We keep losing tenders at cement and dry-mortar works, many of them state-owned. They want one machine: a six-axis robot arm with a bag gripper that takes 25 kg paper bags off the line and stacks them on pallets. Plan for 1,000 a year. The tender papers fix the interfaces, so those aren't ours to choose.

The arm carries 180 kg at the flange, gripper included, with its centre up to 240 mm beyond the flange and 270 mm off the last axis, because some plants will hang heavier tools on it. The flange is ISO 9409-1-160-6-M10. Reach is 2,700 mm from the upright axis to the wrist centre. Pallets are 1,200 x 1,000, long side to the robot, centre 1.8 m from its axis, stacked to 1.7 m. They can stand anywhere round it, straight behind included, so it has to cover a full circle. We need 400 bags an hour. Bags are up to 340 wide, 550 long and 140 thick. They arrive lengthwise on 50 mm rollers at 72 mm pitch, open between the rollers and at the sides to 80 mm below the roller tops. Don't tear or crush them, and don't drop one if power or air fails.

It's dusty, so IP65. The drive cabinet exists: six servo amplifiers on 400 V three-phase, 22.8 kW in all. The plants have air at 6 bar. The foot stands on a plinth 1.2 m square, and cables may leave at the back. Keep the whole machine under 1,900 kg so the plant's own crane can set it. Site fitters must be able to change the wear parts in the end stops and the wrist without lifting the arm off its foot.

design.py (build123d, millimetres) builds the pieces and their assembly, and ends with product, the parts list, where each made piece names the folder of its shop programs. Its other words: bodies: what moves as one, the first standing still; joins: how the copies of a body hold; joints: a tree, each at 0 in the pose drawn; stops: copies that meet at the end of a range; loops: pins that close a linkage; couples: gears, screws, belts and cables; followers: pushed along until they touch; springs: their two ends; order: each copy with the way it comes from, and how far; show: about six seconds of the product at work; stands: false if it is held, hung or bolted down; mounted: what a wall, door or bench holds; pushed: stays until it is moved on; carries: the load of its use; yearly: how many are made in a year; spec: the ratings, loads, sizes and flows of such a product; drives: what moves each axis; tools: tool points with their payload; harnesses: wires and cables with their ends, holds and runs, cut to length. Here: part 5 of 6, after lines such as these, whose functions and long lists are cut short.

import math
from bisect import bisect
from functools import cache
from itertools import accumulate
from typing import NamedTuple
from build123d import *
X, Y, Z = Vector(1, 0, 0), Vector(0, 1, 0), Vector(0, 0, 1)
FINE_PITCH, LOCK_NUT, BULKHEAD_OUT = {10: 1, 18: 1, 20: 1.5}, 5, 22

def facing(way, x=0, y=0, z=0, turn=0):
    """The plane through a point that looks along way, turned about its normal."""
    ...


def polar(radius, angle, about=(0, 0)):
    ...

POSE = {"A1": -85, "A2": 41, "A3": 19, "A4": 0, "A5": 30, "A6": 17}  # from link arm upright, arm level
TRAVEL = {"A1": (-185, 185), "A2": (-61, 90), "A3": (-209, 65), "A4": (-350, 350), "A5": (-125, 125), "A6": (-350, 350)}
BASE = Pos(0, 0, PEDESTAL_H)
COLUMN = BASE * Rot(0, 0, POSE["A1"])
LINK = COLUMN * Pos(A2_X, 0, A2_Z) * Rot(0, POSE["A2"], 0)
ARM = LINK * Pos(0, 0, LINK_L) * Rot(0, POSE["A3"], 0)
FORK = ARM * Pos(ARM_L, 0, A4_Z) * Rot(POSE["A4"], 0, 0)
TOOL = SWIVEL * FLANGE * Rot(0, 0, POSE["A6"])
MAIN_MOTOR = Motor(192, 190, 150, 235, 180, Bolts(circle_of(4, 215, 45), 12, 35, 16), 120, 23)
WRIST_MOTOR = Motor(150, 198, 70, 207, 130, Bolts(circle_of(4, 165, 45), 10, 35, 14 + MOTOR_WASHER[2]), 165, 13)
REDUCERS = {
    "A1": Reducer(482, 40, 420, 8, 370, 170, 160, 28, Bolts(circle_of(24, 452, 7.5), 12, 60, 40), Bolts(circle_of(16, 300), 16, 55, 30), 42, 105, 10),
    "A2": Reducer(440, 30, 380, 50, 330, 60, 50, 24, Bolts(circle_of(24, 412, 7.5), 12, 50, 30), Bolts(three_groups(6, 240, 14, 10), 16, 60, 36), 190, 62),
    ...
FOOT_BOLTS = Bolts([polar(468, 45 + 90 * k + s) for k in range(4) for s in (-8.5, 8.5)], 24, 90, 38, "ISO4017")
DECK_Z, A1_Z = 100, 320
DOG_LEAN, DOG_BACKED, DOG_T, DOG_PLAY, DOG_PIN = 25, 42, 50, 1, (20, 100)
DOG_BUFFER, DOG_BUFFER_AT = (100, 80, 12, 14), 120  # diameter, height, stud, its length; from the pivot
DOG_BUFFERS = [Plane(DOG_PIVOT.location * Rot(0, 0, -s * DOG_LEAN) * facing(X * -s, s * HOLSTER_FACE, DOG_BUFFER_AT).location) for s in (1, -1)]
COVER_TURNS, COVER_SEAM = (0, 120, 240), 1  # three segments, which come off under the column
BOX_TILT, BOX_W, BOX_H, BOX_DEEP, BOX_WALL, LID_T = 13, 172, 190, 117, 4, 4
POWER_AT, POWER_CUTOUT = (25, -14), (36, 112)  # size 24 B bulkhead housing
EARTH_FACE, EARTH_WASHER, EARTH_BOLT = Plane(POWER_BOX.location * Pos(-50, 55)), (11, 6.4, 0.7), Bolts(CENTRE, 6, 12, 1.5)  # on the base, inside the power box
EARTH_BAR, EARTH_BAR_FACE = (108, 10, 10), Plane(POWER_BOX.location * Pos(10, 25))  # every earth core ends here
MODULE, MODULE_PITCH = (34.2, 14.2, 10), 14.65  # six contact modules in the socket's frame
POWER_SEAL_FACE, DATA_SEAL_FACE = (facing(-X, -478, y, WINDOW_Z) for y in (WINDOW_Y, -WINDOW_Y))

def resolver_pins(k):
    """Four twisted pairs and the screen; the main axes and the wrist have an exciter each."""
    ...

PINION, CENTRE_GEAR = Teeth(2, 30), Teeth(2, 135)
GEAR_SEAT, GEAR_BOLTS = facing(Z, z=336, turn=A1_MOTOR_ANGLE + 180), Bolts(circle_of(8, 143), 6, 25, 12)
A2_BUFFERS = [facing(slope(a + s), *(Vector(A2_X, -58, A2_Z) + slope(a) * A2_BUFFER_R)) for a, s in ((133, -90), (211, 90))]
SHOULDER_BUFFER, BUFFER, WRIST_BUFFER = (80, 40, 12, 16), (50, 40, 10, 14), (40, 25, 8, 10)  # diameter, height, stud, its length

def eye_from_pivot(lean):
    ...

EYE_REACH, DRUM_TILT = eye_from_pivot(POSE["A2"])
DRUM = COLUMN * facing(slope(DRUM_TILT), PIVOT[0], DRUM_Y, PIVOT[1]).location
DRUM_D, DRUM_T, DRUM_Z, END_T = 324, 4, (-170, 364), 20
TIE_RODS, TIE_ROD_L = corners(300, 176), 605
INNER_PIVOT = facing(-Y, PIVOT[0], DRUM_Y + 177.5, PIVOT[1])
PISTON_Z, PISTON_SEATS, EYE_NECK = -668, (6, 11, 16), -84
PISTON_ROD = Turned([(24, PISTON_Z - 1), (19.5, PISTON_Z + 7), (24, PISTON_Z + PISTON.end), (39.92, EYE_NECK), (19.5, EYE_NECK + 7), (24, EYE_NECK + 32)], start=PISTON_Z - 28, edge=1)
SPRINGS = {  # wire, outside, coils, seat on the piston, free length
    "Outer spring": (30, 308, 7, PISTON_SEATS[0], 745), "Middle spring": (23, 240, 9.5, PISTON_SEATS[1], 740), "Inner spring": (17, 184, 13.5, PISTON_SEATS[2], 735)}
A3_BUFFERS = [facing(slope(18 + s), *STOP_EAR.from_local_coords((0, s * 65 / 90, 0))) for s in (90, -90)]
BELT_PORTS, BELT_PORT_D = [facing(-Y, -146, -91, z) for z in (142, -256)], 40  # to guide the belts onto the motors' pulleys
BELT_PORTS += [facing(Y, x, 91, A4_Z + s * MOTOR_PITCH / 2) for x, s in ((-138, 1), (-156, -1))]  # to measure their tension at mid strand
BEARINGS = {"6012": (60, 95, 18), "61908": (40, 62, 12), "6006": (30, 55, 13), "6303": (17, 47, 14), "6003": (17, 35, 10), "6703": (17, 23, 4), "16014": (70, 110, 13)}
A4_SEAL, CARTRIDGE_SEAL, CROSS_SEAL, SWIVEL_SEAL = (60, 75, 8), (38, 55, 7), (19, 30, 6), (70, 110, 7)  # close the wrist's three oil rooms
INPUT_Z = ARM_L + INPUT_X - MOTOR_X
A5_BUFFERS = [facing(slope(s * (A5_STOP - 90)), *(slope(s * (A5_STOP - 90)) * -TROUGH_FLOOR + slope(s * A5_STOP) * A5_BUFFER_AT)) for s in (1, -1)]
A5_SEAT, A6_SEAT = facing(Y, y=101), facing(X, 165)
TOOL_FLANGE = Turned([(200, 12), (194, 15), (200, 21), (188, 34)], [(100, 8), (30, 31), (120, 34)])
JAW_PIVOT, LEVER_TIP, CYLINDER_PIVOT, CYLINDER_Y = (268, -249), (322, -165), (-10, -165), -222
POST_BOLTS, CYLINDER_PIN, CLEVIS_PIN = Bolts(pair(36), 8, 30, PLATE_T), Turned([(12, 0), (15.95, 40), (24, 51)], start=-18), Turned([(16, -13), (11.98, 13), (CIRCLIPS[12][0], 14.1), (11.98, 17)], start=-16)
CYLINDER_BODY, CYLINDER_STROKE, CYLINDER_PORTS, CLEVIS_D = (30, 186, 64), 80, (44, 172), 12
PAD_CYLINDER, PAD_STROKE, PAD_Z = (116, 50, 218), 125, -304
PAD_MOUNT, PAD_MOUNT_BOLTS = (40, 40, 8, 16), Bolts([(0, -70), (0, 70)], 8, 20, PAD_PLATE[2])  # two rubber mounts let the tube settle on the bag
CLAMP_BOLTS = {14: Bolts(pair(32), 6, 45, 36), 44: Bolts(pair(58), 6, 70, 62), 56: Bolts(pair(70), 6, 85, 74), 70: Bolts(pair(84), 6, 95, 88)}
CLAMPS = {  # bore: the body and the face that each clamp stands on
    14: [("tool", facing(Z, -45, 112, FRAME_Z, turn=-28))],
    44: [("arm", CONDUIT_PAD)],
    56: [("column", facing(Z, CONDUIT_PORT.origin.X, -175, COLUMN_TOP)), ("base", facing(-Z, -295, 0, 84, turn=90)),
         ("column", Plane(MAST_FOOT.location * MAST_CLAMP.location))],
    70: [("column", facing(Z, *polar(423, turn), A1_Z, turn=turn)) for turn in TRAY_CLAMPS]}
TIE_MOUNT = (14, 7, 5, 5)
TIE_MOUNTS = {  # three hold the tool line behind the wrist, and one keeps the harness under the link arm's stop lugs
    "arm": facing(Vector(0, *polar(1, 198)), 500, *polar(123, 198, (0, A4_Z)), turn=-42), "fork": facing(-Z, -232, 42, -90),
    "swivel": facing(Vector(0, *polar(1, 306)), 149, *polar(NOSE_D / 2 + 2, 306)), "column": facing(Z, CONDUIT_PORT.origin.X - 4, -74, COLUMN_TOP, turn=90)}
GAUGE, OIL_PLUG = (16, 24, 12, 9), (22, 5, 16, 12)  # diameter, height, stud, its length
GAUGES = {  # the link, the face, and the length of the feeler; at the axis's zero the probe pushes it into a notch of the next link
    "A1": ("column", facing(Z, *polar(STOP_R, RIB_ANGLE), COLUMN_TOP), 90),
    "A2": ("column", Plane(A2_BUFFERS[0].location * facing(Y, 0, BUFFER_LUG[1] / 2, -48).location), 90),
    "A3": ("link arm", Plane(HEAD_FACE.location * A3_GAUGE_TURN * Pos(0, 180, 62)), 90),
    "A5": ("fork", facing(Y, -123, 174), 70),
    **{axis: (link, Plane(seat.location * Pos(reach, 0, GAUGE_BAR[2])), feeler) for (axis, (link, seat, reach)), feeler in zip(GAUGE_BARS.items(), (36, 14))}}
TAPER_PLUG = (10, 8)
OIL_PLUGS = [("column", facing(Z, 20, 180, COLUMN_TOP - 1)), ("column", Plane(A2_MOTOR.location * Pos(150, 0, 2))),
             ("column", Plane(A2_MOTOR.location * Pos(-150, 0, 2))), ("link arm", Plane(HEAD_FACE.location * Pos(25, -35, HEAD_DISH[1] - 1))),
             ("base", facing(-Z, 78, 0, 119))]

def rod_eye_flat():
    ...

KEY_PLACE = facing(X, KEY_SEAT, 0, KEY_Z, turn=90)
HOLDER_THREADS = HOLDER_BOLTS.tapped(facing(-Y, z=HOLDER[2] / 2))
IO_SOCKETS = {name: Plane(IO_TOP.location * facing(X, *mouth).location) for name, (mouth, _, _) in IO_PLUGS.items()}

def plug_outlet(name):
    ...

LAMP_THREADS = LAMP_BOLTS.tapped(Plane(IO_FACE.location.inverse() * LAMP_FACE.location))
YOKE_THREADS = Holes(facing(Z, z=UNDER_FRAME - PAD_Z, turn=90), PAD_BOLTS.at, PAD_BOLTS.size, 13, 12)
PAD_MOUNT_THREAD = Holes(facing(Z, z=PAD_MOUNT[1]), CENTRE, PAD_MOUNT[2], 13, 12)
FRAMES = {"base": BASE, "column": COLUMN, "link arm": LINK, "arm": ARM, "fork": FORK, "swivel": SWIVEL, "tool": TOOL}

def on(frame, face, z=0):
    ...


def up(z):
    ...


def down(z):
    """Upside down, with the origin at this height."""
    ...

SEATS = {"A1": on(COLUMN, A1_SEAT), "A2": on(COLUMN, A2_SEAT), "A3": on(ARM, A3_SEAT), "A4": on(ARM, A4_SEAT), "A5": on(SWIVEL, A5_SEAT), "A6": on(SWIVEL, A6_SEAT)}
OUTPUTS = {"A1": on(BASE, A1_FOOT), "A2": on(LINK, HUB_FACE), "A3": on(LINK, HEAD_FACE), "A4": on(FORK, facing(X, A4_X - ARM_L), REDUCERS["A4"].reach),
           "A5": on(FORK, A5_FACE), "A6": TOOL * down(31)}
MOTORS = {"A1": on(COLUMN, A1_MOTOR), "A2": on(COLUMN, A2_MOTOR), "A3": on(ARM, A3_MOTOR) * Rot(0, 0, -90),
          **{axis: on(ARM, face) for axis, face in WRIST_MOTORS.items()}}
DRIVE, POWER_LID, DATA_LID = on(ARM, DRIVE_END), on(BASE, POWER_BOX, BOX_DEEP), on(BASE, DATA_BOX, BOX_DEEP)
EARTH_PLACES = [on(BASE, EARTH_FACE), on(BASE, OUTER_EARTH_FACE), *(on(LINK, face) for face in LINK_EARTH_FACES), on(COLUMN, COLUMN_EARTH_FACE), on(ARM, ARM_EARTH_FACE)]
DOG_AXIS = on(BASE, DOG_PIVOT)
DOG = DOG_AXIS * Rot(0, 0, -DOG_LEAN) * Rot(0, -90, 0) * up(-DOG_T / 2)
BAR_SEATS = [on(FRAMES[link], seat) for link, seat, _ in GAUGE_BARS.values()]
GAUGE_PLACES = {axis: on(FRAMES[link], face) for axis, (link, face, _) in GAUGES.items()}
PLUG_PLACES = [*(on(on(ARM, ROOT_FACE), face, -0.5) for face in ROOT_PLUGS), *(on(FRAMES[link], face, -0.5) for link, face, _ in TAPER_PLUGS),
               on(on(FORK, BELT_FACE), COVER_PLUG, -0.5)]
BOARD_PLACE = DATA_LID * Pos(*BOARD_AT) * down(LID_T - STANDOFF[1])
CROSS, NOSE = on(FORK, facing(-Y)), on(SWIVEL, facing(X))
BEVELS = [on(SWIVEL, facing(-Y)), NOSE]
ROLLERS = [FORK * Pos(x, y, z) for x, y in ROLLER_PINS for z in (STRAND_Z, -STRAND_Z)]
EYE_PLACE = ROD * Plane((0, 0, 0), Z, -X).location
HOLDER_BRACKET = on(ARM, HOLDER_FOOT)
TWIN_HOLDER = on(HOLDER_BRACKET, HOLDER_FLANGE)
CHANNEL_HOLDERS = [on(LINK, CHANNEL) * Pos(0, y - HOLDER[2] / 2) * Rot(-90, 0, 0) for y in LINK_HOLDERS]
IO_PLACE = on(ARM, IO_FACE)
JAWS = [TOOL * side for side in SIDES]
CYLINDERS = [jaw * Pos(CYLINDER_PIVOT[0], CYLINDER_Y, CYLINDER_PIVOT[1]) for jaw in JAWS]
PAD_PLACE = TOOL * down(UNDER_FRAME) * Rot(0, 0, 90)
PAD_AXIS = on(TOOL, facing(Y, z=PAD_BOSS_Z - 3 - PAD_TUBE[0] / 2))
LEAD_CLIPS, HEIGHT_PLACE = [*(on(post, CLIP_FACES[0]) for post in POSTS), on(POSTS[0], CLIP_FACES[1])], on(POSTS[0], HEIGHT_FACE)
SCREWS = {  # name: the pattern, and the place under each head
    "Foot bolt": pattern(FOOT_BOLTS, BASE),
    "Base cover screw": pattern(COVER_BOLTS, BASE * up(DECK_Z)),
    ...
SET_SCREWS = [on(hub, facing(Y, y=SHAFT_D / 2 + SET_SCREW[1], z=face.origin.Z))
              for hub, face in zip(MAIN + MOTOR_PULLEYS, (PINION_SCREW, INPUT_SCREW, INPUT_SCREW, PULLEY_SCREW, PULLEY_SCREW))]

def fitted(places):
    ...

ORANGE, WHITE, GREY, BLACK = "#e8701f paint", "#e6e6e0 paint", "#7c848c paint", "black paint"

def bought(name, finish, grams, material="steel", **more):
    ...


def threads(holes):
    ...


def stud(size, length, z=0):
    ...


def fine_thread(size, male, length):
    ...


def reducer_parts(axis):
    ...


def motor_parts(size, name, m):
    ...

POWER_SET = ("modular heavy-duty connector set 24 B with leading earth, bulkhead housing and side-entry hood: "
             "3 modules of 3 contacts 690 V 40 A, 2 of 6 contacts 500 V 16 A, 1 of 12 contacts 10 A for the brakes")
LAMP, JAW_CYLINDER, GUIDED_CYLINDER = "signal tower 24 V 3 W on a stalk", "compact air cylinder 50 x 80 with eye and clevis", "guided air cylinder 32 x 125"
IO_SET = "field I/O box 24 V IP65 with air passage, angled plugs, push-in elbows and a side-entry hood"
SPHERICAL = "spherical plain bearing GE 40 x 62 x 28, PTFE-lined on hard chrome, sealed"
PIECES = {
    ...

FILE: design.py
    **{name: {"bought": f"{b.standard} M{b.size}x{b.length}", "finish": "zinc steel" if b.standard == "ISO4017" else "blackened steel"} for name, (b, _) in SCREWS.items()},
    **{name: part for axis in REDUCERS for name, part in reducer_parts(axis).items()},
    **motor_parts("Main", "AC servomotor 400 V 4.9 kW 27 Nm 3000 rpm with brake and resolver", MAIN_MOTOR),
    **motor_parts("Wrist", "AC servomotor 400 V 2.7 kW 12 Nm 3000 rpm with brake and resolver", WRIST_MOTOR),
    **{f"Bearing {name} {side}": bought(f"ball bearing {name}{'' if name == '16014' else '-2RS'} C3 {d} x {outside} x {w}", "steel", share * (outside ** 2 - d ** 2) * w)
       for name, (d, outside, w) in BEARINGS.items() for side, share in (("inner", 0.0014), ("outer", 0.0028))},
    "Ball joint inner": bought(SPHERICAL, "steel", 120), "Ball joint outer": bought(SPHERICAL, "steel", 190),
    "Rod bush": bought("flanged plain bush 40 x 44 x 16, steel-backed PTFE", "steel", 38),
    "Rod wiper": bought("rod wiper 40 x 52 x 5", "black rubber", 8, "rubber NBR"),
    "Foot pin": {"bought": "ISO2338 20x50"}, "Tool pin": {"bought": "ISO2338 10x20"},
    "Dog pin": bought("dowel pin 20 m6 x 100, hardened and ground", "steel", 245), "Dog pin screw": {"bought": "ISO4026 M8x16"},
    "Flat-sided pin": bought("flat-sided dowel pin 20 m6 x 50, hardened and ground", "steel", 114),
    "Roller pin screw": {"bought": "ISO4026 M6x6"}, "Axle screw": {"bought": "ISO4026 M6x6"}, "Frame washer": {"bought": "ISO7089 M10"}, "Motor washer": {"bought": "ISO7089 M10"},
    "Pulley washer": bought("large washer DIN 440 6.6 x 22 x 2", "zinc steel", 5),
    "Bevel shim": bought("shim ring DIN 988 45 x 55, 0.3 to 0.7 as measured", "steel", 3),
    "Clevis pin": bought("headed clevis pin 12 x 30 with circlip groove", "zinc steel", 31),
    "Cylinder pin": bought("shoulder screw ISO 7379 16 x 40, M12", "blackened steel", 112, threads=stud(12, -CYLINDER_PIN.start)),
    "Foot nut": {"bought": "ISO4032 M24"}, "Piston nut": {"bought": "ISO4032 M24"}, "Tie nut": {"bought": "ISO4032 M12"}, "Jaw nut": {"bought": "ISO7040 M10"},
    "Tie rod": {"bought": f"ROD M12x{TIE_ROD_L}"}, "Set screw": {"bought": "ISO4026 M8x10"}, "Standoff": {"bought": "STANDOFF M3x12"},
    "Keeper washer": bought("large washer ISO 7093 10.5 x 30 x 2.5", "zinc steel", 12),
    "Key": bought("parallel key DIN 6885 A 10 x 8 x 45", "steel", 27),
    "Circlip 29": bought("circlip DIN 471 29 x 1.5", "blackened steel", 4, "spring steel", flexible=True),
    "Circlip 17": bought("circlip DIN 471 17 x 1", "blackened steel", 1, "spring steel", flexible=True),
    "Circlip 12": bought("circlip DIN 471 12 x 1", "blackened steel", 0.6, "spring steel", flexible=True),
    "Tube seal": bought("lip seal 120 x 140 x 12", "black rubber", 60, "rubber NBR"),
    "End seal": bought("end cover seal 30 x 6", "black rubber", 4, "rubber NBR"),
    **{name: bought("lip seal {} x {} x {}".format(*sizes), "black rubber", grams, "rubber FKM") for name, sizes, grams in (
        ("A4 input seal", A4_SEAL, 22), ("Cartridge seal", CARTRIDGE_SEAL, 14), ("Cross seal", CROSS_SEAL, 5), ("Swivel seal", SWIVEL_SEAL, 60))},
    "A3 input seal": bought("lip seal 32 x 52 x 7", "black rubber", 12, "rubber NBR"),
    "Motor belt": bought("toothed belt HTD 640-8M-20", "black rubber", 70, "rubber CR"),
    "A5 wrist belt": bought("toothed belt 16 AT5/1050 Gen III, fine steel cords", "#a39a6b plastic", 60, "TPU"),
    "A6 wrist belt": bought("toothed belt 16 AT5/900 Gen III, fine steel cords", "#a39a6b plastic", 52, "TPU"),
    "Buffer": bought("polyurethane stop buffer 50 x 40, stud M10", "black rubber", 110, "TPU", threads=stud(*BUFFER[2:])),
    "Base buffer": bought("solid polyurethane stop buffer 100 x 80, 92 Shore A, stud M12", "black rubber", 900, "TPU", threads=stud(*DOG_BUFFER[2:])),
    "Shoulder buffer": bought("polyurethane stop buffer 80 x 40, stud M12", "black rubber", 300, "TPU", threads=stud(*SHOULDER_BUFFER[2:])),
    "Wrist buffer": bought("polyurethane stop buffer 40 x 25, stud M8", "black rubber", 47, "TPU", threads=stud(*WRIST_BUFFER[2:])),
    **{f"{name} gauge": bought(f"mastering gauge cartridge with cap, M12, sprung feeler {GAUGES[axis][2]}", "blackened steel", 40 + 0.4 * GAUGES[axis][2], threads=stud(*GAUGE[2:]))
       for name, axis in (("Main", "A1"), ("A4", "A4"), ("A5", "A5"), ("A6", "A6"))},
    "Taper plug": bought("taper screw plug DIN 906 M10 x 1", "zinc steel", 3.5, threads=fine_thread(TAPER_PLUG[0], True, TAPER_PLUG[1])),
    "Oil plug": bought("magnetic oil plug M16 with sealing ring", "zinc steel", 30, threads=stud(*OIL_PLUG[2:])),
    "Drum cap": bought("ribbed protective cap for a 200 bore", "black plastic", 450, "LDPE"),
    "Tube cap": bought("ribbed tube plug 42", "black plastic", 7, "LDPE"),
    **{f"Clamp {d}": bought(f"split cable clamp {d} mm with rubber insert", "black plastic", 2.5 * d, "PA6") for d in CLAMPS},
    "Tie mount": bought("screw-in cable tie mount, stud M5", "black plastic", 3, "PA6", threads=stud(*TIE_MOUNT[2:])),
    "Twin holder": bought("split twin conduit holder NW 48 + 36 with lockable ball joints", "black plastic", 220, "PA6"),
    "Channel holder": bought("split twin conduit holder 70 + 56, end mounted", "black plastic", 220, "PA6", threads=threads(HOLDER_THREADS)),
    "Power socket": bought(POWER_SET, "dark grey paint", 450, "aluminium"), "Power plug": bought(POWER_SET, "dark grey paint", 600, "aluminium"),
    "Panel socket": bought("M23 panel socket, 12 pins, thread M20 x 1.5", "nickel", 70, "brass", threads=fine_thread(20, True, 17)),
    "Air union": bought("bulkhead push-in union 10 mm, thread M20 x 1.5", "nickel", 60, "brass", threads=fine_thread(20, True, 17)),
    "Earth bar": bought("brass earth bar, 10 screw terminals to 16 mm2", "brass", 85, "brass"),
    "Port grommet": bought("push-in edge grommet for a 70 hole, bore 62", "black rubber", 40, "rubber NBR"),
    "Earth washer": bought("serrated lock washer DIN 6798 A 6.4", "zinc steel", 0.3, "spring steel"),
    **{f"{name} seal": bought(f"slit cable entry seal with {holes}, closed-cell EPDM foam, 30% oversize", "black rubber", 14, "foam")
       for name, holes in (("Power", "three holes"), ("Data", "one hole"))},
    "Panel nut": bought("lock nut M20 x 1.5", "nickel", 11, "brass", threads=fine_thread(20, False, LOCK_NUT)),
    "Sensor nut": bought("lock nut M18 x 1", "nickel", 10, "brass", threads=fine_thread(18, False, LOCK_NUT)),
    "Port cap": bought("ribbed sealing cap for a 40 bore", "#e8701f plastic", 8, "LDPE"),
    "IO box": bought(IO_SET, "#26272a plastic", 1700, "PA6", threads=threads(LAMP_THREADS)), "Tool plug": bought(IO_SET, GREY, 140, "aluminium"),
    "Bus plug": bought(IO_SET, "#3a3b3f plastic", 70, "PA6"), "Air elbow": bought(IO_SET, "#3a3b3f plastic", 25, "PA6"), "Lamp plug": bought(IO_SET, "#3a3b3f plastic", 20, "PA6"),
    "Lamp stalk": bought(LAMP, "grey plastic", 260, "PC"), "Amber lamp": bought(LAMP, "#ffc23a plastic", 50, "PC"),
    "Red lamp": bought(LAMP, "#e0361c plastic", 50, "PC"), "Lamp cap": bought(LAMP, "grey plastic", 30, "PC"),
    "Jaw cylinder": bought(JAW_CYLINDER, "aluminium", 1350, "aluminium"), "Jaw piston": bought(JAW_CYLINDER, "steel", 600),
    "Pad cylinder": bought(GUIDED_CYLINDER, "dark grey paint", 2300, "aluminium"), "Pad piston": bought(GUIDED_CYLINDER, "steel", 1100, threads=threads(YOKE_THREADS)),
    "Bearing block": bought("plummer block 20 mm with self-aligning plain bearing", "black paint", 190, "cast iron"),
    "Bag sensor": bought("angled photoelectric sensor M18 x 1, 24 V", "black plastic", 25, "PBT-GF30", threads=fine_thread(18, True, 34)),
    "Height sensor": bought("laser distance sensor 24 V, 0.1 to 1 m", "black plastic", 45, "PBT-GF30"),
    "Lead clip": bought("split saddle clip for a 4.5 mm lead", "black plastic", 12, "PA6"),
    "Pad mount": bought("rubber-metal mount 40 x 40, stud and thread M8", "black rubber", 85, "rubber NR", threads=stud(*PAD_MOUNT[2:]) + threads(PAD_MOUNT_THREAD)),
    "Valve terminal": bought("valve terminal 24 V, three bistable 5/2 valves, inlet check valve, 2 bar regulator for the pad, inputs and pressure switch", "#77787c plastic", 850, "PA6"),
}
PIECES["A1 motor"], PIECES["A6 rotor"] = PIECES["Main motor"], PIECES["Wrist rotor"]
PIECES["Main O-ring"] = bought(PIECES["Main motor"]["bought"], "black rubber", 2.2, "rubber NBR")
PIECES["Piston rod"]["threads"] = stud(24, 27, PISTON_Z - 1) + stud(24, 25, PISTON_ROD.end)
PIECES["Rod eye"]["threads"] = threads(rod_eye_flat()[-1])


# ---------------------------------------------------------------- bodies, joins and joints


def named(text):
    """Copies from a list such as "Base, Bush 1 2, Tine 1..9"; a screw without numbers stands for all of its copies."""
    found = []
    for item in filter(None, (part.strip() for part in text.split(","))):
        name = max((n for n in PIECES if (item + " ").startswith(n + " ")), key=len)
        spans = [[int(k) for k in word.split("..")] for word in item[len(name):].split()] or [[1, len(SCREWS[name][1]) if name in SCREWS else 1]]
        found += [f"{name}-{k}" for span in spans for k in range(span[0], span[-1] + 1)]
    return found


def point(place, x=0, y=0, z=0):
    return [round(v, 4) for v in (place * Pos(x, y, z)).position]


def way(place, x=0, y=0, z=0):
    """A direction of that place in the product's frame; its z axis, if none is given."""
    return [round(v, 8) for v in ((place * Pos(x, y, z if x or y or z else 1)).position - place.position).normalized()]


def case(axis):
    return f"{axis} reducer case, {axis} main bearing 1 2, {axis} output seal, {axis} O-ring"


def carrier(axis):
    return f"{axis} reducer carrier, {axis} face O-ring"


def motor(k):
    """The fixed parts of the motor of axis k."""
    size, n = ("Main", k) if k < 4 else ("Wrist", k - 3)
    shell = "A1 motor" if k == 1 else f"{size} motor {n - (k < 4)}"
    return f"{shell}, {size} stator {n}, {size} brake {n}, {size} resolver {n}, {size} rotor bearing {2 * n - 1} {2 * n}" + (f", Main O-ring {n}" if k < 4 else "")


def share(k, each):
    return f"{(k - 1) * each + 1}..{k * each}"


IO_PARTS = "IO box, Bus plug, Air elbow 1 2, Lamp plug, Tool plug"
BODIES = {
    "base": "Base",
    "column": f"""Column, Tray, Tray rim, Tray screw, Cable mast, Mast screw, Tube seal, {case('A1')}, {case('A2')}, A1 case screw, A2 case screw,
        {motor(1)}, {motor(2)}, Main motor screw 1..8, Shoulder buffer 1 2, Main gauge 1 2, Oil plug 1..3, Pivot bracket, Bracket screw, Ball joint outer 1 2,
        Clamp 56 1 3, Clamp 56 screw 1 2 5 6, Clamp 70 1 2, Clamp 70 screw, Tie mount 4, Port grommet, Earth washer 5, Earth screw 5""",
    "link arm": f"""Link arm, {carrier('A2')}, {carrier('A3')}, A2 carrier screw, A3 carrier screw, A3 outer screw, Cable cover, Cable cover screw,
        Channel holder 1 2, Channel holder screw, Eye pin, Keeper washer, Keeper screw, Eye spacer, Ball joint inner 3, Main gauge 3, Oil plug 4,
        Earth washer 3 4, Earth screw 3 4""",
    "arm": f"""Arm, {case('A3')}, {case('A4')}, A3 case screw, A4 case screw, Wrist root, Root screw, {motor(3)}, {motor(4)}, {motor(5)}, {motor(6)},
        Main motor screw 9..12, Wrist motor screw, Motor washer 1..12, A3 input seal, Bearing 6012 outer, Buffer 1 2, Port cap 1..4, Holder bracket, Holder bracket screw, Twin holder, Twin holder screw,
        {IO_PARTS}, IO box screw, Lamp stalk, Amber lamp, Red lamp, Lamp cap, Lamp screw, Tie mount 1, Clamp 44,
        Clamp 44 screw, Motor belt 1 2, A4 input seal 1, Taper plug 1..3 12..15, A4 gauge bar, Gauge bar screw 1 2, A4 gauge, Earth washer 6, Earth screw 6""",
    "fork": f"""Fork, Output ring, Fork screw, {carrier('A4')}, A4 carrier screw, {carrier('A5')}, A5 carrier screw, A5 cap, Belt cover,
        Belt cover screw, A5 hub, Hub screw, Wrist buffer 1 2, A5 gauge, Roller pin 1 2, Roller axle 1 2, Roller pin screw 1 2, Axle screw 1 2,
        Circlip 17 1..4, Bearing 6003 inner 1..4, Bearing 6006 outer 1..3, Bevel cartridge 1, Bevel shim 1, Cartridge seal 1, A4 input seal 2,
        Cartridge screw 1..6, Bearing 16014 inner, A5 wrist belt, A6 wrist belt, Tie mount 2, Taper plug 8..11 16 17""",
    "swivel": f"""Swivel housing, {case('A5')}, {case('A6')}, A5 case screw, A6 case screw, Bevel cartridge 2, Cartridge screw 7..12, Bevel shim 2,
        Cartridge seal 2, Bearing 6006 outer 4 5, Bearing 16014 outer, Swivel seal, Taper plug 4..7, A6 gauge bar, Gauge bar screw 3 4, A6 gauge, Tie mount 3""",
    "tool": f"""Tool flange, End seal 1, {carrier('A6')}, A6 carrier screw, Tool pin 1..3, Adapter, Adapter screw, Frame plate, Frame screw, Frame washer 1..4, Hanger 1..4,
        Hanger top bolt, Hanger foot bolt, Carrier 1 2, Cylinder post 1 2, Post screw, Cylinder pin 1 2, Bag sensor 1 2, Sensor nut 1 2, Bearing block 1..4,
        Block screw, Guide plate 1 2, Gusset 1..4, Guide clamp 1..4, Guide post 1..4, Guide top screw, Pinch screw, Guide foot screw, Pad cylinder, Pad cylinder screw,
        Height sensor, Height sensor screw, Lead clip 1..3, Lead clip screw, Valve terminal, Valve screw, Clamp 14, Clamp 14 screw""",
    "A1 input": "A1 reducer input, Centre gear, Gear screw",
    "A1 rotor": "Main rotor 1, Key 1, Set screw 1, A1 pinion",
    "A2 rotor": "Main rotor 2, Key 2, Set screw 2, A2 reducer input",
    "A3 rotor": "Main rotor 3, Key 3, Set screw 3, A3 reducer input",
    "A4 rotor": "Wrist rotor 1, Key 4, Set screw 4, Motor pulley 1",
    "A5 rotor": "Wrist rotor 2, Key 5, Set screw 5, A5 motor pulley",
    "A4 shaft": "A4 tube, A4 pulley, A4 reducer input, Bearing 6012 inner, Bearing 61908 outer",
    "A5 shaft": """A5 tube, A5 pulley, Bearing 61908 inner, Bearing 6006 inner 1, Tube pulley 1, Pulley ring 1 2, Circlip 29 1, Bearing 6303 outer 1,
        Bearing 6703 outer 1 2""",
    "A6 rotor": """A6 rotor, A6 drive shaft, A6 coupling, A6 shaft, Bearing 6703 inner 1 2, Bearing 6303 inner 1, Pulley spacer, Shaft pulley 1,
        Pulley ring 5 6, Pulley washer 1, Pulley screw 1""",
    "A5 input": "Cross shaft, A5 reducer input, Bearing 6303 inner 2, Shaft pulley 2, Pulley ring 7 8, Pulley washer 2, Pulley screw 2",
    "A6 cross": "Bevel shaft 1, Bevel spacer 1, Cross seal, Bearing 6006 inner 2 3, Tube pulley 2, Pulley ring 3 4, Circlip 29 2, Bearing 6303 outer 2",
    "A6 input": "Bevel shaft 2, Bevel spacer 2, End seal 2, Bearing 6006 inner 4 5, A6 reducer input, Circlip 29 3",
    **{f"roller {k}": f"Guide roller {k}, Bearing 6003 outer {k}" for k in range(1, 5)},
    "stop dog": "Stop dog",
    "drum": """Drum, Trunnion band, Ball joint inner 1 2, Rear plate, Front plate, Drum cap, Rod bush, Rod wiper, Tie rod 1..4, Tie nut 1..8,
        Outer spring, Middle spring, Inner spring""",
    "spring rod": "Piston rod, Piston, Guide ring 1 2, Piston nut, Rod eye, Ball joint outer 3",
    **{f"jaw {k}": f"""Jaw shaft {k}, Jaw lever {k}, Jaw strut {share(k, 2)}, Jaw arm {share(k, 2)}, Jaw foot {share(k, 2)}, Jaw tie {share(k, 2)}, Tie bolt {share(k, 4)},
        Jaw bolt {share(k, 4)}, Jaw nut {share(k, 4)}, Tine rail {k}, Tine {share(k, 9)}""" for k in (1, 2)},
    **{f"cylinder {k}": f"Jaw cylinder {k}" for k in (1, 2)},
    **{f"piston {k}": f"Jaw piston {k}, Clevis pin {k}, Circlip 12 {k}" for k in (1, 2)},

    "pad": "Pad piston, Pad plate, Pad screw, Pad mount 1 2, Pad mount screw, Pad boss 1 2, Pad tube, Tube cap 1 2",
}


def joined(how, *pairs):
    """Each "A: B, C" joins A to B and to C; with several before the colon, they are paired off in turn."""
    joins = []
    for first, second in (map(named, text.split(":")) for text in pairs):
        joins += [[first[k * len(first) // len(second)], other, how] for k, other in enumerate(second)]
    return joins


# Cap screws are 12.9, hexagon bolts and tie rods 8.8. Thread locker secures them and seals those that open into an oil room;
# flange sealant closes the boxes, lids, belt cover, roller pins, A6's cartridge, wrist motors and the gaps between wires in the cable seals. Neither is listed as a join
# Dowels are m6 in reamed holes, and lip seals have an oversize rubber jacket; both are drawn at their nominal size
JOINS = [
    *joined("weld", "Pedestal shell: Floor ring, Top ring", "Tray: Tray rim", "Drum: Trunnion band", "Jaw shaft 1 2: Jaw arm 1..4",  # MIG fillets
            "Jaw shaft 1 2: Jaw lever 1 2", "Jaw shaft 1 2: Jaw strut 1..4", "Jaw tie 1 3: Jaw strut 1..4",
            "Tine rail 1 2: Jaw foot 1..4", "Tine rail 1 2: Tine 1..18", "Guide plate 1 2: Gusset 1..4", "Pad tube: Pad boss 1 2"),
    *joined("glue", "Piston: Guide ring 1 2", "Arm: Bearing 6012 outer", "A5 pulley: Bearing 61908 inner", "Output ring: Bearing 6006 outer 1",  # retaining compound
            "Bevel cartridge 1 2: Bearing 6006 outer 2..5", "Bevel cartridge 1: Bearing 16014 inner"),
    *joined("clamp", "Guide clamp 1..4: Guide post 1..4"),
    *joined("snap", "Clevis pin 1 2: Circlip 12 1 2", "Roller axle 1 2: Circlip 17 1..4"),
    *joined("press", "Top ring: Foot pin, Flat-sided pin", "Base: Cable tube, Power seal, Data seal, Dog pin", "Data lid: Standoff 1..4", "Column: Tube seal, Port grommet",
            "Column, Pivot bracket, Rod eye: Ball joint outer 1..3", "Front plate: Rod bush, Rod wiper", "Rear plate: Drum cap",
            "Arm: A3 input seal, Port cap 1..4", "A4 pulley: Bearing 6012 inner, Bearing 61908 outer", "Wrist root, Output ring: A4 input seal 1 2",
            "A5 hub: A5 cap", "A5 tube: Bearing 6006 inner 1, Tube pulley 1", "A6 drive shaft, A6 shaft: Bearing 6703 inner 1 2",
            "Guide roller 1..4: Bearing 6003 outer 1..4", "Tube pulley 1 2, Shaft pulley 1 2: Pulley ring 1..8", "Tube pulley 1 2: Bearing 6303 outer 1 2",
            "Bevel cartridge 1 2: Cartridge seal 1 2", "Bevel shaft 1 2: Bearing 6006 inner 2..5", "Bevel shaft 1 2: Bevel spacer 1 2", "Bevel shaft 1: Cross seal, Tube pulley 2",
            "Bevel shaft 2: End seal 2, A6 reducer input", "Swivel housing: Bearing 16014 outer, Swivel seal", "Tool flange: End seal 1",
            "Adapter: Tool pin 1..3", "Pad tube: Tube cap 1 2"),
]


def joint(name, base, place, moves=None, kind="hinge", **more):
    return {"name": name, "type": kind, "on": base, "moves": moves or name, "at": point(place), "axis": way(place), **more}


def main_axis(axis, base, moves, place):
    return joint(axis, base, place, moves, range=[end - POSE[axis] for end in TRAVEL[axis]])


# The main axes' ranges are the controller's; buffers stand a few degrees behind those of A1, A2, A3 and A5.
JOINTS = [
    main_axis("A1", "base", "column", COLUMN * up(A1_Z)), main_axis("A2", "column", "link arm", on(LINK, facing(Y))),
    main_axis("A3", "link arm", "arm", on(ARM, facing(Y))), main_axis("A4", "arm", "fork", SEATS["A4"]),
    main_axis("A5", "fork", "swivel", on(FORK, facing(Y))), main_axis("A6", "swivel", "tool", TOOL * up(TOOL_FLANGE.end)),
    joint("A1 input", "column", on(COLUMN, GEAR_SEAT)), joint("A1 rotor", "column", MOTORS["A1"]), joint("A2 rotor", "column", MOTORS["A2"]),
    *(joint(f"{axis} rotor", "arm", MOTORS[axis]) for axis in ("A3", "A4", "A5", "A6")),
    joint("A4 shaft", "arm", DRIVE * up(90)), joint("A5 shaft", "fork", DRIVE * up(INPUT_Z)), joint("A5 input", "swivel", on(FORK, A5_SEAT)),
    joint("A6 cross", "swivel", CROSS * up(60)), joint("A6 input", "swivel", NOSE * up(60)),
    *(joint(f"roller {k}", "fork", place) for k, place in enumerate(ROLLERS, 1)),
    joint("stop dog", "base", DOG_AXIS, range=[0, 2 * DOG_LEAN]),
    joint("drum", "column", on(DRUM, facing(X))),
    joint("spring rod", "drum", DRUM * up(DRUM_Z[1]), kind="slide", range=[eye_from_pivot(lean)[0] - EYE_REACH + spare for lean, spare in ((0, -1), (90, 1))]),
    *(joint(f"jaw {k}", "tool", on(jaw, facing(-Y, JAW_PIVOT[0], 0, JAW_PIVOT[1]))) for k, jaw in enumerate(JAWS, 1)),
    *(joint(f"cylinder {k}", "tool", on(place, facing(Y))) for k, place in enumerate(CYLINDERS, 1)),
    *(joint(f"piston {k}", f"cylinder {k}", on(place, facing(-X, CYLINDER_BODY[1])), kind="slide", range=[0, CYLINDER_STROKE]) for k, place in enumerate(CYLINDERS, 1)),
    joint("pad", "tool", PAD_PLACE * up(PAD_CYLINDER[2]), kind="slide", range=[0, PAD_STROKE]),
]


def couple(follows, drive, between, **how):
    return {"follows": follows, "drive": drive, "between": named(between), **how}


def reduced(follows, axis, sign):
    return couple(follows, axis, f"{axis} reducer input, {axis} reducer carrier", ratio=sign * REDUCERS[axis].ratio, unit=True)


# Turning A4 also turns the inputs of A5 and A6, and turning A5 that of A6; the controller makes up for it, and it is left out here
COUPLES = [
    reduced("A1 input", "A1", 1), reduced("A2 rotor", "A2", 1), reduced("A3 rotor", "A3", -1),
    reduced("A4 shaft", "A4", -1), reduced("A5 input", "A5", 1), reduced("A6 input", "A6", 1),
    couple("A1 rotor", "A1 input", "A1 pinion, Centre gear", ratio=-CENTRE_GEAR.count / PINION.count),
    couple("A4 rotor", "A4 shaft", "Motor pulley 1, A4 pulley", belt="Motor belt-1"),
    couple("A5 shaft", "A5 input", "Tube pulley 1, Shaft pulley 2", belt="A5 wrist belt-1"),
    couple("A5 rotor", "A5 shaft", "A5 motor pulley, A5 pulley", belt="Motor belt-2"),
    couple("A6 cross", "A6 input", "Bevel shaft 1 2", ratio=-1),
    couple("A6 rotor", "A6 cross", "Shaft pulley 1, Tube pulley 2", belt="A6 wrist belt-1"),
]


def drive(name, by, rated, peak, speed, **more):
    return {"joint": name, "by": named(by), "rated": rated, "peak": peak, "speed": speed, **more}


def servo(axis, by, stages, peak, speed, **more):
    """Rated: the motor's lasting torque at standstill x ratio x 0.84 for the reducer x 0.98 for each belt or gear stage; peak: the reducer's limit."""
    ratio = REDUCERS[axis].ratio * (CENTRE_GEAR.count / PINION.count if axis == "A1" else 1)
    return drive(axis, by, round((27 if axis < "A4" else 12) * ratio * 0.84 * 0.98 ** stages, -1), peak, speed, brake=True, **more)


# With 180 kg, gripper included, weight asks up to 9550 N m of A2, 3450 of A3 and 960 of A4 and A5.
# The springs pull 22.5 to 43 kN and take up to 7650 N m off A2. From 35 degrees back to fully forward that leaves it 3500 at most,
# four fifths of its rating, and 2650 with the flange down as in palletising; it leaves 4100 at the rear limit, or fully forward with no tool.
# At 3000 rpm the motors' lasting torques fall from 27 and 12 N m to 15.6 and 8.6; a move reaches that speed for a second or two only.
# Cylinders: at 6 and 8 bar. A jaw is held shut with 99 N m; a 25 kg bag and the pad, at 2 bar, load it with 26.
DRIVES = [
    servo("A1", "A1 motor, Main rotor 1", 1, 10000, 95), servo("A2", "Main motor 1, Main rotor 2", 0, 11000, 95),
    servo("A3", "Main motor 2, Main rotor 3", 0, 7800, 90), servo("A4", "Wrist motor 1, Wrist rotor 1", 1, 2400, 162),
    servo("A5", "Wrist motor 2, Wrist rotor 2", 2, 2400, 164, **{"with": "A4"}), servo("A6", "Wrist motor 3, A6 rotor", 2, 1500, 229, **{"with": "A5"}),
    *(drive(f"piston {k}", f"Jaw cylinder {k}, Jaw piston {k}", 990, 1320, 300) for k in (1, 2)), drive("pad", "Pad cylinder, Pad piston", 360, 480, 300),
]


# ---------------------------------------------------------------- order of assembly


def put(text, place=None, travel=100):
    """A step; the copies come from the side that the z axis of place points to, or from the other if travel is negative."""
    step = {"put": [text] if text.startswith("@") else named(text)}
    return step | ({"from": way(place, z=math.copysign(1, travel)), "travel": abs(travel)} if place else {})


def fasten(text):
    name, _, k = named(text)[0].rpartition("-")
    bolts, places = SCREWS[name]
    return put(text, places[int(k) - 1], bolts.length + 5)


def led(text, place, *moves):
    """A step of several straight moves in the frame of place, from the copies' seat outward."""
    return {"put": named(text), "path": [[v * move.length for v in way(place, *move)] for move in moves]}


def fasten_from_side(text, centre, over=2):
    """Screws that are brought in toward the centre's axis, under what overhangs them, their tips so far over their seats."""
    steps = []
    for copy in named(text):
        name, _, k = copy.rpartition("-")
        bolts, head = SCREWS[name][0], SCREWS[name][1][int(k) - 1]
        x, y, _ = (centre.inverse() * head).position
        steps.append({"put": [copy], "path": [[v * (bolts.length + over) for v in way(head)], [v * 250 for v in way(centre, x, y)]]})
    return steps


def group(name, *steps):
    return {"group": name, "steps": list(steps)}


def built(name, place, travel, *steps):
    """A group that is built aside and then put on."""
    return group(name, *steps), put("@" + name, place, travel)


def bearing(name, k=1):
    return f"Bearing {name} inner {k}, Bearing {name} outer {k}"


def ball_joint(k):
    return f"Ball joint inner {k}, Ball joint outer {k}"


def reducer(axis, more=""):
    return f"{case(axis)}, {carrier(axis)}, {more}"


def motor_steps(k, hub, travel):
    place, size, n = MOTORS[f"A{k}"], *(("Main", k) if k < 4 else ("Wrist", k - 3))
    return (*built(f"A{k} motor", place, travel, put(f"{motor(k)}, {size} rotor {n}"), put(f"Key {k}", on(place, KEY_PLACE), 20),
                   put(hub, place, -90), put(f"Set screw {k}", SET_SCREWS[k - 1], 20)),
            *([put(f"Motor washer {share(n, 4)}", place, 10)] if k > 3 else []), fasten(f"{size} motor screw {share(n, 4)}"))


def pulley_steps(kind, k, place):
    n = 2 * k + (4 if kind == "Shaft" else 0)
    return built(f"{kind} pulley {k}", place, 70, put(f"{kind} pulley {k}"), put(f"Pulley ring {n - 1}", place, -20), put(f"Pulley ring {n}", place, 20))


def cartridge_steps(k, seal):
    place = BEVELS[k - 1]
    return (put(f"Bevel shaft {k}"), put(seal, place, -20), put(bearing("6006", 2 * k), place), put(f"Bevel spacer {k}", place), put(f"Cartridge seal {k}", place),
            put(bearing("6006", 2 * k + 1), place), put(f"Bevel shim {k}", place), put(f"Bevel cartridge {k}", place))


def roller_steps(k):
    """The belt is on its pulleys, and slack until the rollers go in behind it."""
    ends = [step for n, s in ((2 * k - 1, 1), (2 * k, -1))
            for step in (*built(f"roller {n}", FORK, 30 * s, put(f"Guide roller {n}"), put(bearing("6003", n), FORK, 30)), put(f"Circlip 17 {n}", FORK, 20 * s))]
    return *built(f"rollers {k}", CROSS, 100, put(f"Roller axle {k}"), *ends), put(f"Roller pin {k}", FORK, 180), put(f"Axle screw {k}", CROSS, 20)


def plug_steps(*numbers):
    return [put(f"Taper plug {k}", PLUG_PLACES[k - 1], 12) for k in numbers]


def frame_washer_step(k):
    """It comes up beside the pad cylinder's yoke, and then in under the frame."""
    side = (TOOL.inverse() * SCREWS["Frame screw"][1][k - 1]).position.X
    return led(f"Frame washer {k}", TOOL, Z * -20, X * math.copysign(10, side), Z * -520)


def post_steps(k):
    """The first post also carries the height sensor, and a clip for its lead."""
    clips = [step for n in ((1, 3) if k == 1 else (2,)) for step in (put(f"Lead clip {n}", LEAD_CLIPS[n - 1], 20), fasten(f"Lead clip screw {share(n, 2)}"))]
    return clips + ([put("Height sensor", HEIGHT_PLACE, 20), fasten("Height sensor screw")] if k == 1 else [])


def jaw_steps(k):
    jaw, first, second = JAWS[k - 1], 2 * k - 1, 2 * k
    along, out = on(jaw, facing(Y)), on(jaw, facing(X))
    return (
        group(f"cylinder {k}", put(f"Cylinder post {k}"), put(f"Bag sensor {k}", along, -50), put(f"Sensor nut {k}", along, 30),
              *post_steps(k), put(f"Jaw cylinder {k}, Jaw piston {k}", along, 80), put(f"Cylinder pin {k}", along, 90)),
        put(f"@cylinder {k}", jaw, -60), fasten(f"Post screw {first} {second}"),
        put(f"Hanger {first} {second}", jaw, -50), fasten(f"Hanger top bolt {share(k, 4)}"), put(f"Carrier {k}", jaw, -50), fasten(f"Hanger foot bolt {share(k, 4)}"),
        *built(f"jaw {k}", jaw, -200,
               put(f"Jaw shaft {k}"), put(f"Jaw strut {first}", along, -200), put(f"Jaw strut {second}", along, 200),
               put(f"Jaw lever {k}", along, -120), put(f"Jaw arm {first}", along, -80), put(f"Jaw arm {second}", along, 80),
               *built(f"rake {k}", jaw, -120, put(f"Tine rail {k}"), put(f"Jaw foot {first}", along, -80), put(f"Jaw foot {second}", along, 80),
                      put(f"Tine {share(k, 9)}", jaw, -50)),
               put(f"Jaw tie {first} {second}", out, 60),
               *(step for n, s in ((first, 1), (second, -1))
                 for step in (fasten(f"Tie bolt {share(n, 2)}"), fasten(f"Jaw bolt {share(n, 2)}"), put(f"Jaw nut {share(n, 2)}", along, 30 * s),
                              put(f"Bearing block {n}", along, -40 * s)))),
        *fasten_from_side(f"Block screw {share(k, 4)}", jaw * Pos(JAW_PIVOT[0], 0)),
        put(f"Clevis pin {k}", along, 50), put(f"Circlip 12 {k}", along, -20),
        put(f"Guide clamp {first}", along, -60), put(f"Guide clamp {second}", along, 60), fasten(f"Guide top screw {first} {second}"),
        put(f"Guide post {first} {second}", jaw, -50), fasten(f"Pinch screw {share(k, 4)}"),
        *built(f"guide {k}", along, 700, put(f"Guide plate {k}"), put(f"Gusset {first} {second}", out, 110)),
        led(f"Guide foot screw {first} {second}", jaw, Z * -22, X * 250))


def cover_step(k, swing):
    """A segment comes in low under the tray's rim and rises onto the deck; the rear two are then slid round behind the connector wall."""
    out = COVER_TURNS[k - 1] + swing
    step = {"put": [f"Base cover-{k}"], "path": [[*polar(82, out), 0], [0, 0, -20], [*polar(300, out), 0]]}
    return step | ({"turn": {"at": point(BASE), "axis": way(BASE), "angle": swing}} if swing else {})


TURNTABLE_STEPS = [
    put("Base"), put("Oil plug 5", BASE, -30), put("Cable tube", BASE, 60), put("Zero post", BASE, 20), fasten("Zero post screw"),
    *(put(f"Base buffer {k}", on(BASE, face), 20) for k, face in enumerate(DOG_BUFFERS, 1)), put("Stop dog", on(DOG, facing(Y)), 260), put("Dog pin", DOG_AXIS, 120),
    put("Dog pin screw", BASE, 25),
    put("Clamp 56 2", BASE, -100), fasten("Clamp 56 screw 3 4"),
    *built("column", BASE, 300,
           put("Column"), put("Tube seal", BASE, -90), put(ball_joint(1), on(COLUMN, INNER_PIVOT), 50),
           *built("A1 reducer", BASE, -80, put(reducer("A1", "A1 reducer input")), put("Centre gear", BASE, 30), fasten("Gear screw")), fasten("A1 case screw"),
           *built("tray", BASE, -200, put("Tray"), put("Tray rim", BASE, -50)), fasten("Tray screw")),
    fasten("A1 carrier screw"), cover_step(2, -30), cover_step(3, 30), cover_step(1, 0), *fasten_from_side("Base cover screw", BASE)]
BALANCER_STEPS = [  # a press, and then a spacer on the rod, holds the springs until the eye is pinned
    put("Drum"), put("Trunnion band", DRUM, -220),
    *built("front plate", DRUM, 60, put("Front plate"), put("Rod bush", DRUM, -40), put("Rod wiper", DRUM, 20)), *(put(name, DRUM, -560) for name in SPRINGS),
    *built("piston", DRUM, -700, put("Piston rod"), put("Piston", DRUM, -80), put("Piston nut", DRUM, -40),
           put("Guide ring 1", on(DRUM, facing(Y)), 160), put("Guide ring 2", on(DRUM, facing(Y)), -160)),
    put("Rear plate", DRUM, -40), put("Tie rod 1..4", DRUM, 640), put("Tie nut 1..4", DRUM, 30), put("Tie nut 5..8", DRUM, -30), put("Drum cap", DRUM, -30),
    *built("rod eye", DRUM, 50, put("Rod eye"), put(ball_joint(3), EYE_PLACE, 50), put("Eye spacer", SEATS["A2"], -20))]
ARM_STEPS = [
    put("Arm"), *plug_steps(12, 13, 14, 15), put("A3 input seal", SEATS["A3"]), put(reducer("A3"), SEATS["A3"], 120), fasten("A3 case screw"),
    *built("input pulleys", DRIVE, -140, put("A4 pulley"), put(bearing("6012"), DRIVE, 40), put(bearing("61908"), DRIVE, -40), put("A5 pulley", DRIVE, -40)),
    *motor_steps(3, "A3 reducer input", 300), *plug_steps(3),
    *(put(f"Buffer {k}", on(ARM, face), 20) for k, face in enumerate(A3_BUFFERS, 1))]
WRIST_MOTOR_STEPS = [  # after the wrist, whose tubes find pulleys that a hand turns through the open motor seats
    {"put": named("Motor belt 1 2"), "in_place": "threaded"}, *motor_steps(4, "Motor pulley", 120), *motor_steps(5, "A5 motor pulley", 120),
    put(f"{motor(6)}, A6 rotor", MOTORS["A6"], 240), put("Motor washer 9..12", MOTORS["A6"], 10), fasten("Wrist motor screw 9..12"),
    *(put(f"Port cap {k}", on(ARM, face), 14) for k, face in enumerate(BELT_PORTS, 1))]
SWIVEL_STEPS = [
    put("Swivel housing"), put(bearing("16014"), CROSS, 40), put("Swivel seal", CROSS, 20), *plug_steps(4, 5, 6, 7),
    *built("A6 cartridge", NOSE, 170, *cartridge_steps(2, "End seal 2"), put("A6 reducer input", NOSE, 40), put("Circlip 29 3", NOSE, 80)), fasten("Cartridge screw 7..12"),
    put(reducer("A6"), NOSE), fasten("A6 case screw"), put("Tool flange", NOSE, 30), fasten("A6 carrier screw"), put("End seal 1", NOSE, 30),
    put(reducer("A5", "A5 reducer input"), SEATS["A5"]), fasten("A5 case screw")]
INPUT_STEPS = [  # pressed and screwed together in the open; the fork then goes over the pulleys
    put("A5 tube"), put(bearing("6006"), DRIVE, 50), *pulley_steps("Tube", 1, DRIVE), put("Circlip 29 1", DRIVE, 30),
    *built("A6 shafts", DRIVE, 1100, put("A6 shaft"), put(bearing("6703", 2), DRIVE, -40), put("A6 coupling", DRIVE, -40),
           *built("A6 drive shaft", DRIVE, -40, put("A6 drive shaft"), put(bearing("6703"), DRIVE, 40))),
    put(bearing("6303"), DRIVE, 60), put("Pulley spacer", DRIVE, 50), *pulley_steps("Shaft", 1, DRIVE), put("Pulley washer 1", DRIVE, 10), fasten("Pulley screw 1"),
    *built("output ring", DRIVE, -1050, put("Output ring"), put("A4 input seal 2", DRIVE, -20))]
WRIST_STEPS = [
    put("Fork"), *plug_steps(8, 9, 10, 11), *built("input shafts", DRIVE, -160, *INPUT_STEPS), fasten("Fork screw"),
    put(reducer("A4", "A4 reducer input"), DRIVE, -960), fasten("A4 carrier screw"), put("A4 tube", DRIVE, -900),
    *(put(f"Wrist buffer {k}", on(FORK, face), 20) for k, face in enumerate(A5_BUFFERS, 1)),
    *built("swivel", DRIVE, 260, *SWIVEL_STEPS), put("A5 hub", OUTPUTS["A5"], 70), *built("A5 cartridge", CROSS, 160, *cartridge_steps(1, "Cross seal")),
    fasten("Hub screw"), fasten("A5 carrier screw"), fasten("Cartridge screw 1..6"), put("A5 cap", OUTPUTS["A5"], 70),
    *pulley_steps("Tube", 2, CROSS), put("Circlip 29 2", CROSS, 40), put("Cross shaft", CROSS, 280), put(bearing("6303", 2), CROSS, 60),
    *pulley_steps("Shaft", 2, CROSS), put("Pulley washer 2", CROSS, 10), fasten("Pulley screw 2"),
    {"put": named("A5 wrist belt, A6 wrist belt"), "in_place": "threaded"}, *roller_steps(2), *roller_steps(1), put("Roller pin screw 1 2", CROSS, 45),
    put("Belt cover", CROSS, 50), fasten("Belt cover screw"), *plug_steps(16, 17)]
GRIPPER_STEPS = [
    put("Frame plate"), *jaw_steps(1), *jaw_steps(2), put("Valve terminal", TOOL, 30), fasten("Valve screw"), put("Clamp 14", TOOL, 30), fasten("Clamp 14 screw"),
    put("Pad cylinder, Pad piston", TOOL, -520), fasten("Pad cylinder screw")]
# Split clamps are closed after their cables are laid, and the power plug is mated last; here each goes on in one step
ORDER = [
    put("Floor ring"), put("Pedestal shell", BASE), put("Top ring", BASE), put("Foot pin, Flat-sided pin", BASE, 40),
    *built("turntable", BASE, 100, *TURNTABLE_STEPS), *fasten_from_side("Foot bolt", BASE),
    *({"put": [f"Foot nut-{k}"], "path": [[0, 0, -40], [x / 2, y / 2, 0]]} for k, (x, y) in enumerate(FOOT_BOLTS.at, 1)),
    put("Cable mast", BASE, 600), fasten("Mast screw"), put("Clamp 56 3", fitted(CLAMPS[56])[2], 30), fasten("Clamp 56 screw 5 6"), put("Port grommet", SEATS["A2"], 40),
    put("Tie mount 4", BASE, 15), put("Clamp 56 1, Clamp 70 1 2", BASE, 20), fasten("Clamp 56 screw 1 2"), fasten("Clamp 70 screw"),
    *(put(f"Oil plug {k}", place, 30) for k, place in enumerate(fitted(OIL_PLUGS)[:3], 1)),
    *motor_steps(1, "A1 pinion", 600), put(reducer("A2"), SEATS["A2"], 200), fasten("A2 case screw"), *motor_steps(2, "A2 reducer input", 320),
    *(put(f"Shoulder buffer {k}", on(COLUMN, face), 20) for k, face in enumerate(A2_BUFFERS, 1)),
    put("Link arm", SEATS["A2"], 150), fasten("A2 carrier screw"), put("Oil plug 4", fitted(OIL_PLUGS)[3], 30), put("Earth washer 3 4", EARTH_PLACES[2], 160),
    group("counterbalance", *BALANCER_STEPS), put("@counterbalance", SEATS["A2"], 450) | {"turn": {"at": point(DRUM), "axis": way(DRUM, x=1), "angle": 18}},
    *built("pivot bracket", SEATS["A2"], 60, put("Pivot bracket"), put(ball_joint(2), SEATS["A2"], -40)), fasten("Bracket screw"),
    put("Eye pin", SEATS["A2"], 130), put("Keeper washer", SEATS["A2"], 20), fasten("Keeper screw"),
    *built("arm", SEATS["A2"], -120, *ARM_STEPS), fasten("A3 carrier screw"), fasten("A3 outer screw"),
    *(put(f"Earth washer {k}", EARTH_PLACES[k - 1], 10) for k in (5, 6)),
    *built("wrist root", DRIVE, 40, put("Wrist root"), put("A4 input seal 1", DRIVE), *plug_steps(1, 2)), fasten("Root screw"),
    *built("wrist", DRIVE, 900, *WRIST_STEPS), *fasten_from_side("A4 case screw", SEATS["A4"], 4), *WRIST_MOTOR_STEPS,
    put("Earth bar", POWER_LID, 20), fasten("Earth bar screw"), fasten("Earth screw 3 4"), fasten("Earth screw 5"), fasten("Earth screw 6"),
    put("A4 gauge bar", BAR_SEATS[0], 20), fasten("Gauge bar screw 1 2"), put("A6 gauge bar", BAR_SEATS[1], 20), fasten("Gauge bar screw 3 4"),
    *(put(f"Main gauge {axis[1]}" if axis < "A4" else f"{axis} gauge", place, GAUGES[axis][2] + 5) for axis, place in GAUGE_PLACES.items()),
    *(put(f"Tie mount {k}", place, 15) for k, place in enumerate(fitted(TIE_MOUNTS.items())[:3], 1)),
    put("Holder bracket", HOLDER_BRACKET, 40), fasten("Holder bracket screw"),
    put("Twin holder", TWIN_HOLDER, 40), fasten("Twin holder screw"),
    put("Clamp 44", SEATS["A2"], -30), fasten("Clamp 44 screw"),
    put(IO_PARTS, SEATS["A2"], -60), fasten("IO box screw"), put("Lamp stalk, Amber lamp, Red lamp, Lamp cap", ARM, 60), fasten("Lamp screw"),
    *built("cable cover", SEATS["A2"], 170, put("Cable cover"), put("Channel holder 1 2", SEATS["A2"], -30), fasten("Channel holder screw")), fasten("Cable cover screw"),
    put("Earth washer 1", EARTH_PLACES[0], 10), fasten("Earth screw 1"), put("Earth washer 2", EARTH_PLACES[1], 10), fasten("Earth screw 2"),
    put("Power seal, Data seal", on(BASE, DATA_SEAL_FACE), 40), put("Connector box 1 2", POWER_LID, 40),
    *built("power lid", POWER_LID, 60, put("Power lid"), put("Panel socket 1, Air union", POWER_LID, 30), put("Panel nut 1 2", POWER_LID, -20),
           put("Power socket, Power plug", POWER_LID, 30), fasten("Socket screw")),
    *built("data lid", DATA_LID, 60, put("Data lid"), put("Standoff 1..4", DATA_LID, 20), put("Panel socket 2", DATA_LID, 30), put("Panel nut 3", DATA_LID, -20),
           put("Resolver board", BOARD_PLACE, 20), fasten("Board screw")),
    fasten("Box screw"),
    *built("adapter", TOOL, -40, put("Adapter"), put("Tool pin 1", TOOL, 20), put("Tool pin 2 3", TOOL, -20)), fasten("Adapter screw"),
    *built("gripper", TOOL, -80, *GRIPPER_STEPS), *map(frame_washer_step, range(1, 5)), fasten("Frame screw"),
    put("Pad plate", PAD_AXIS, 600), fasten("Pad screw"),
    group("pad", put("Pad tube"), put("Pad boss 1 2", TOOL, 30), put("Tube cap 1", PAD_AXIS, 30), put("Tube cap 2", PAD_AXIS, -30), put("Pad mount 1 2", TOOL, 30)),
    put("@pad", PAD_AXIS, 600), led("Pad mount screw", TOOL, Z * 22, X * 60, Z * -400),
]


# ---------------------------------------------------------------- wiring

# The cabinet, which is left out, holds the six servo drives, the brake outputs and the stop circuit that cuts both.
# Rails:     3 x 400 V from each drive, through the power socket and three single cores to its motor; at lasting torque 18.2 A (A1 to A3)
#            or 8.4 A (A4 to A6), for a second up to 2.6 times that; the drive limits both
#            24 V, 1 A for each brake, from the drives' brake outputs, on two more cores to the same plug
#            24 V, 0.3 A through the data socket to the resolver board, which makes its own 9 V, 5 V and 3.3 V
#            24 V, 2 A and the field bus through the tool socket to the I/O box; air at 6 bar beside it
# Sensors:   each motor's resolver and temperature sensor, by its screened cable to J2 to J7 of the resolver board
#            both bag sensors and the height sensor, by their leads to the valve terminal's inputs
# Actuators: the signal tower on an output of the I/O box; the three cylinders on the valve terminal, which hangs on the I/O box


def at_face(copy, by, place, **more):
    return {"on": copy, "by": by, "at": point(place), "out": way(place), "row": way(place, x=1), **more}


def clamped(d, k):
    place = fitted(CLAMPS[d])[k - 1]
    return {"by": f"Clamp {d}-{k}", "at": point(place, z=CLAMP_BOLTS[d].grip / 2), "along": way(place, y=1)}


def breakout(frame, at, along):
    return {"at": point(frame, *at), "along": way(frame, *along)}


def tied(link, d, along=X):
    return {"tie": f"Tie mount-{list(TIE_MOUNTS).index(link) + 1}", **breakout(on(FRAMES[link], TIE_MOUNTS[link]), (0, 0, TIE_MOUNT[1] + d / 2), along)}


def run(start, length, end, frame=None, *points, **words):
    via = [start, length, *(point(frame, *p) for p in points), end]
    return {"via": via, **words} if words else via


def cable(kind, start, end, nets, colours, amps):
    cores = [[net, str(pin), str(pin), colour, load] for pin, (net, colour, load) in enumerate(zip(nets, colours.split(), amps), 1)]
    return {"kind": kind, "from": start, "to": end, "cores": cores}


def hose(start, end, d=10, colour="black"):
    return {"kind": f"{colour} PU hose {d}x{d - 2}", "d": d, "from": start, "to": end}


def bus_cable(start, end, size=0.75):
    return cable(f"4x{size} screened robot cable", start, end, ["+24V_IO", "BUS_H", "0V_IO", "BUS_L"], "brown white blue black", [2, 0.1, 2, 0.1])


def motor_wires(k):
    """Fine-stranded single cores, which bear A1's twist and the elbow's bend where a sheathed cable would not.
    The M23 5+PE insert: 1 U, 2 V, the leading earth contact third, 4 and 5 the brake, 6 W."""
    module, size, amps = ("main phases", "4 mm2 PTFE", 18.2) if k < 4 else ("wrist phases", "1.5 mm2 PTFE", 8.4)
    u, v, w = (f"{module}.{3 * ((k - 1) % 3) + n}" for n in (1, 2, 3))
    cores = [(f"A{k}_U", u, size, "black", amps), (f"A{k}_V", v, size, "brown", amps), ("PE", f"earth bar.{k}", size, "green-yellow", 0),
             (f"A{k}_BRAKE", f"brakes.{2 * k - 1}", "0.75 mm2", "red", 1), (f"A{k}_BRAKE_RETURN", f"brakes.{2 * k}", "0.75 mm2", "blue", 1),
             (f"A{k}_W", w, size, "grey", amps)]
    return [[net, start, f"M{k}.{pin}", f"{kind} flex 600 V {colour}", load] for pin, (net, start, kind, colour, load) in enumerate(cores, 1)]


def modules(slots, contacts, amps, mm2):
    """The crimp contacts of like modules in these slots of the power socket."""
    back = POWER_LID * Pos(*POWER_AT) * down(LID_T - MODULE[2])
    spots = [(x, y + (slot - 2.5) * MODULE_PITCH) for slot in slots for x, y in contacts]
    middle = back * Pos(0, (sum(slots) / len(slots) - 2.5) * MODULE_PITCH)
    return at_face("Power socket-1", "ferrule", middle, pins={str(n): point(back, *at) for n, at in enumerate(spots, 1)}, amps=amps, mm2=mm2)


def earth_ways(ways, side):
    """Terminals of the earth bar, entered from this side."""
    bar, y, z = on(BASE, EARTH_BAR_FACE), side * EARTH_BAR[1] / 2, EARTH_BAR[2] / 2
    return at_face("Earth bar-1", "ferrule", on(bar, facing(Y * side, sum(ways) / len(ways), y, z)), pins={str(n): point(bar, x, y, z) for n, x in enumerate(ways, 1)}, mm2=16)


def resolver_cable(k):
    return cable("8x0.14 screened robot cable", f"J{k + 1}", f"R{k}", resolver_pins(k), "white brown green yellow grey pink blue red screen", [0.05] * 8 + [0])


def earth_lug(k, **out):
    place = EARTH_PLACES[k - 1]
    return {"on": f"Earth screw-{k}", "by": "ring M6", "at": point(place, z=EARTH_WASHER[2]), "out": way(place, **out), "row": way(place)}


def io_plug(copy, by, name):
    return at_face("IO box-1", by, on(on(IO_PLACE, IO_SOCKETS[name]), plug_outlet(name)), drawn=copy, after="IO box-1")


def to_cabinet(name, end, lead, y, length):
    """A lead that hangs from a connector box to the floor, and goes on behind the pedestal."""
    floor = {"by": "open", "at": [-380, y + 560, 30], "out": [-1, 0, 0]}
    path = [(-750, y, 480), (-765, y + 70, 260), (-765, y + 290, 90), (-640, y + 500, 45)]
    return {"name": name, "ends": {"robot": end, "cabinet": floor}, "runs": [run("robot", length, "cabinet", Location(), *path)],
            "cables": [{**lead, "from": "robot", "to": "cabinet"}]}


# Outside the power box every 400 V core lies in closed corrugated conduit. Sealed boots close the breakouts, and the motor plugs have conduit adapters
CONDUITS = {"tool": "conduit 53", "motor": "conduit 42", "arm": "conduit 33", "trunk": "conduit 25", "branch": "conduit 10",
            "tool loop": "conduit 48", "motor loop": "conduit 36"}
BOND_WIRE = "10 mm2 PTFE flex green-yellow"
HOLDERS = {"low": ("Channel holder-1", CHANNEL_HOLDERS[0]), "high": ("Channel holder-2", CHANNEL_HOLDERS[1])}
SEAL_PLACE = on(BASE, POWER_SEAL_FACE)
ROBOT_HARNESS = {
    "name": "Robot",
    "after": "Earth bar screw-2",
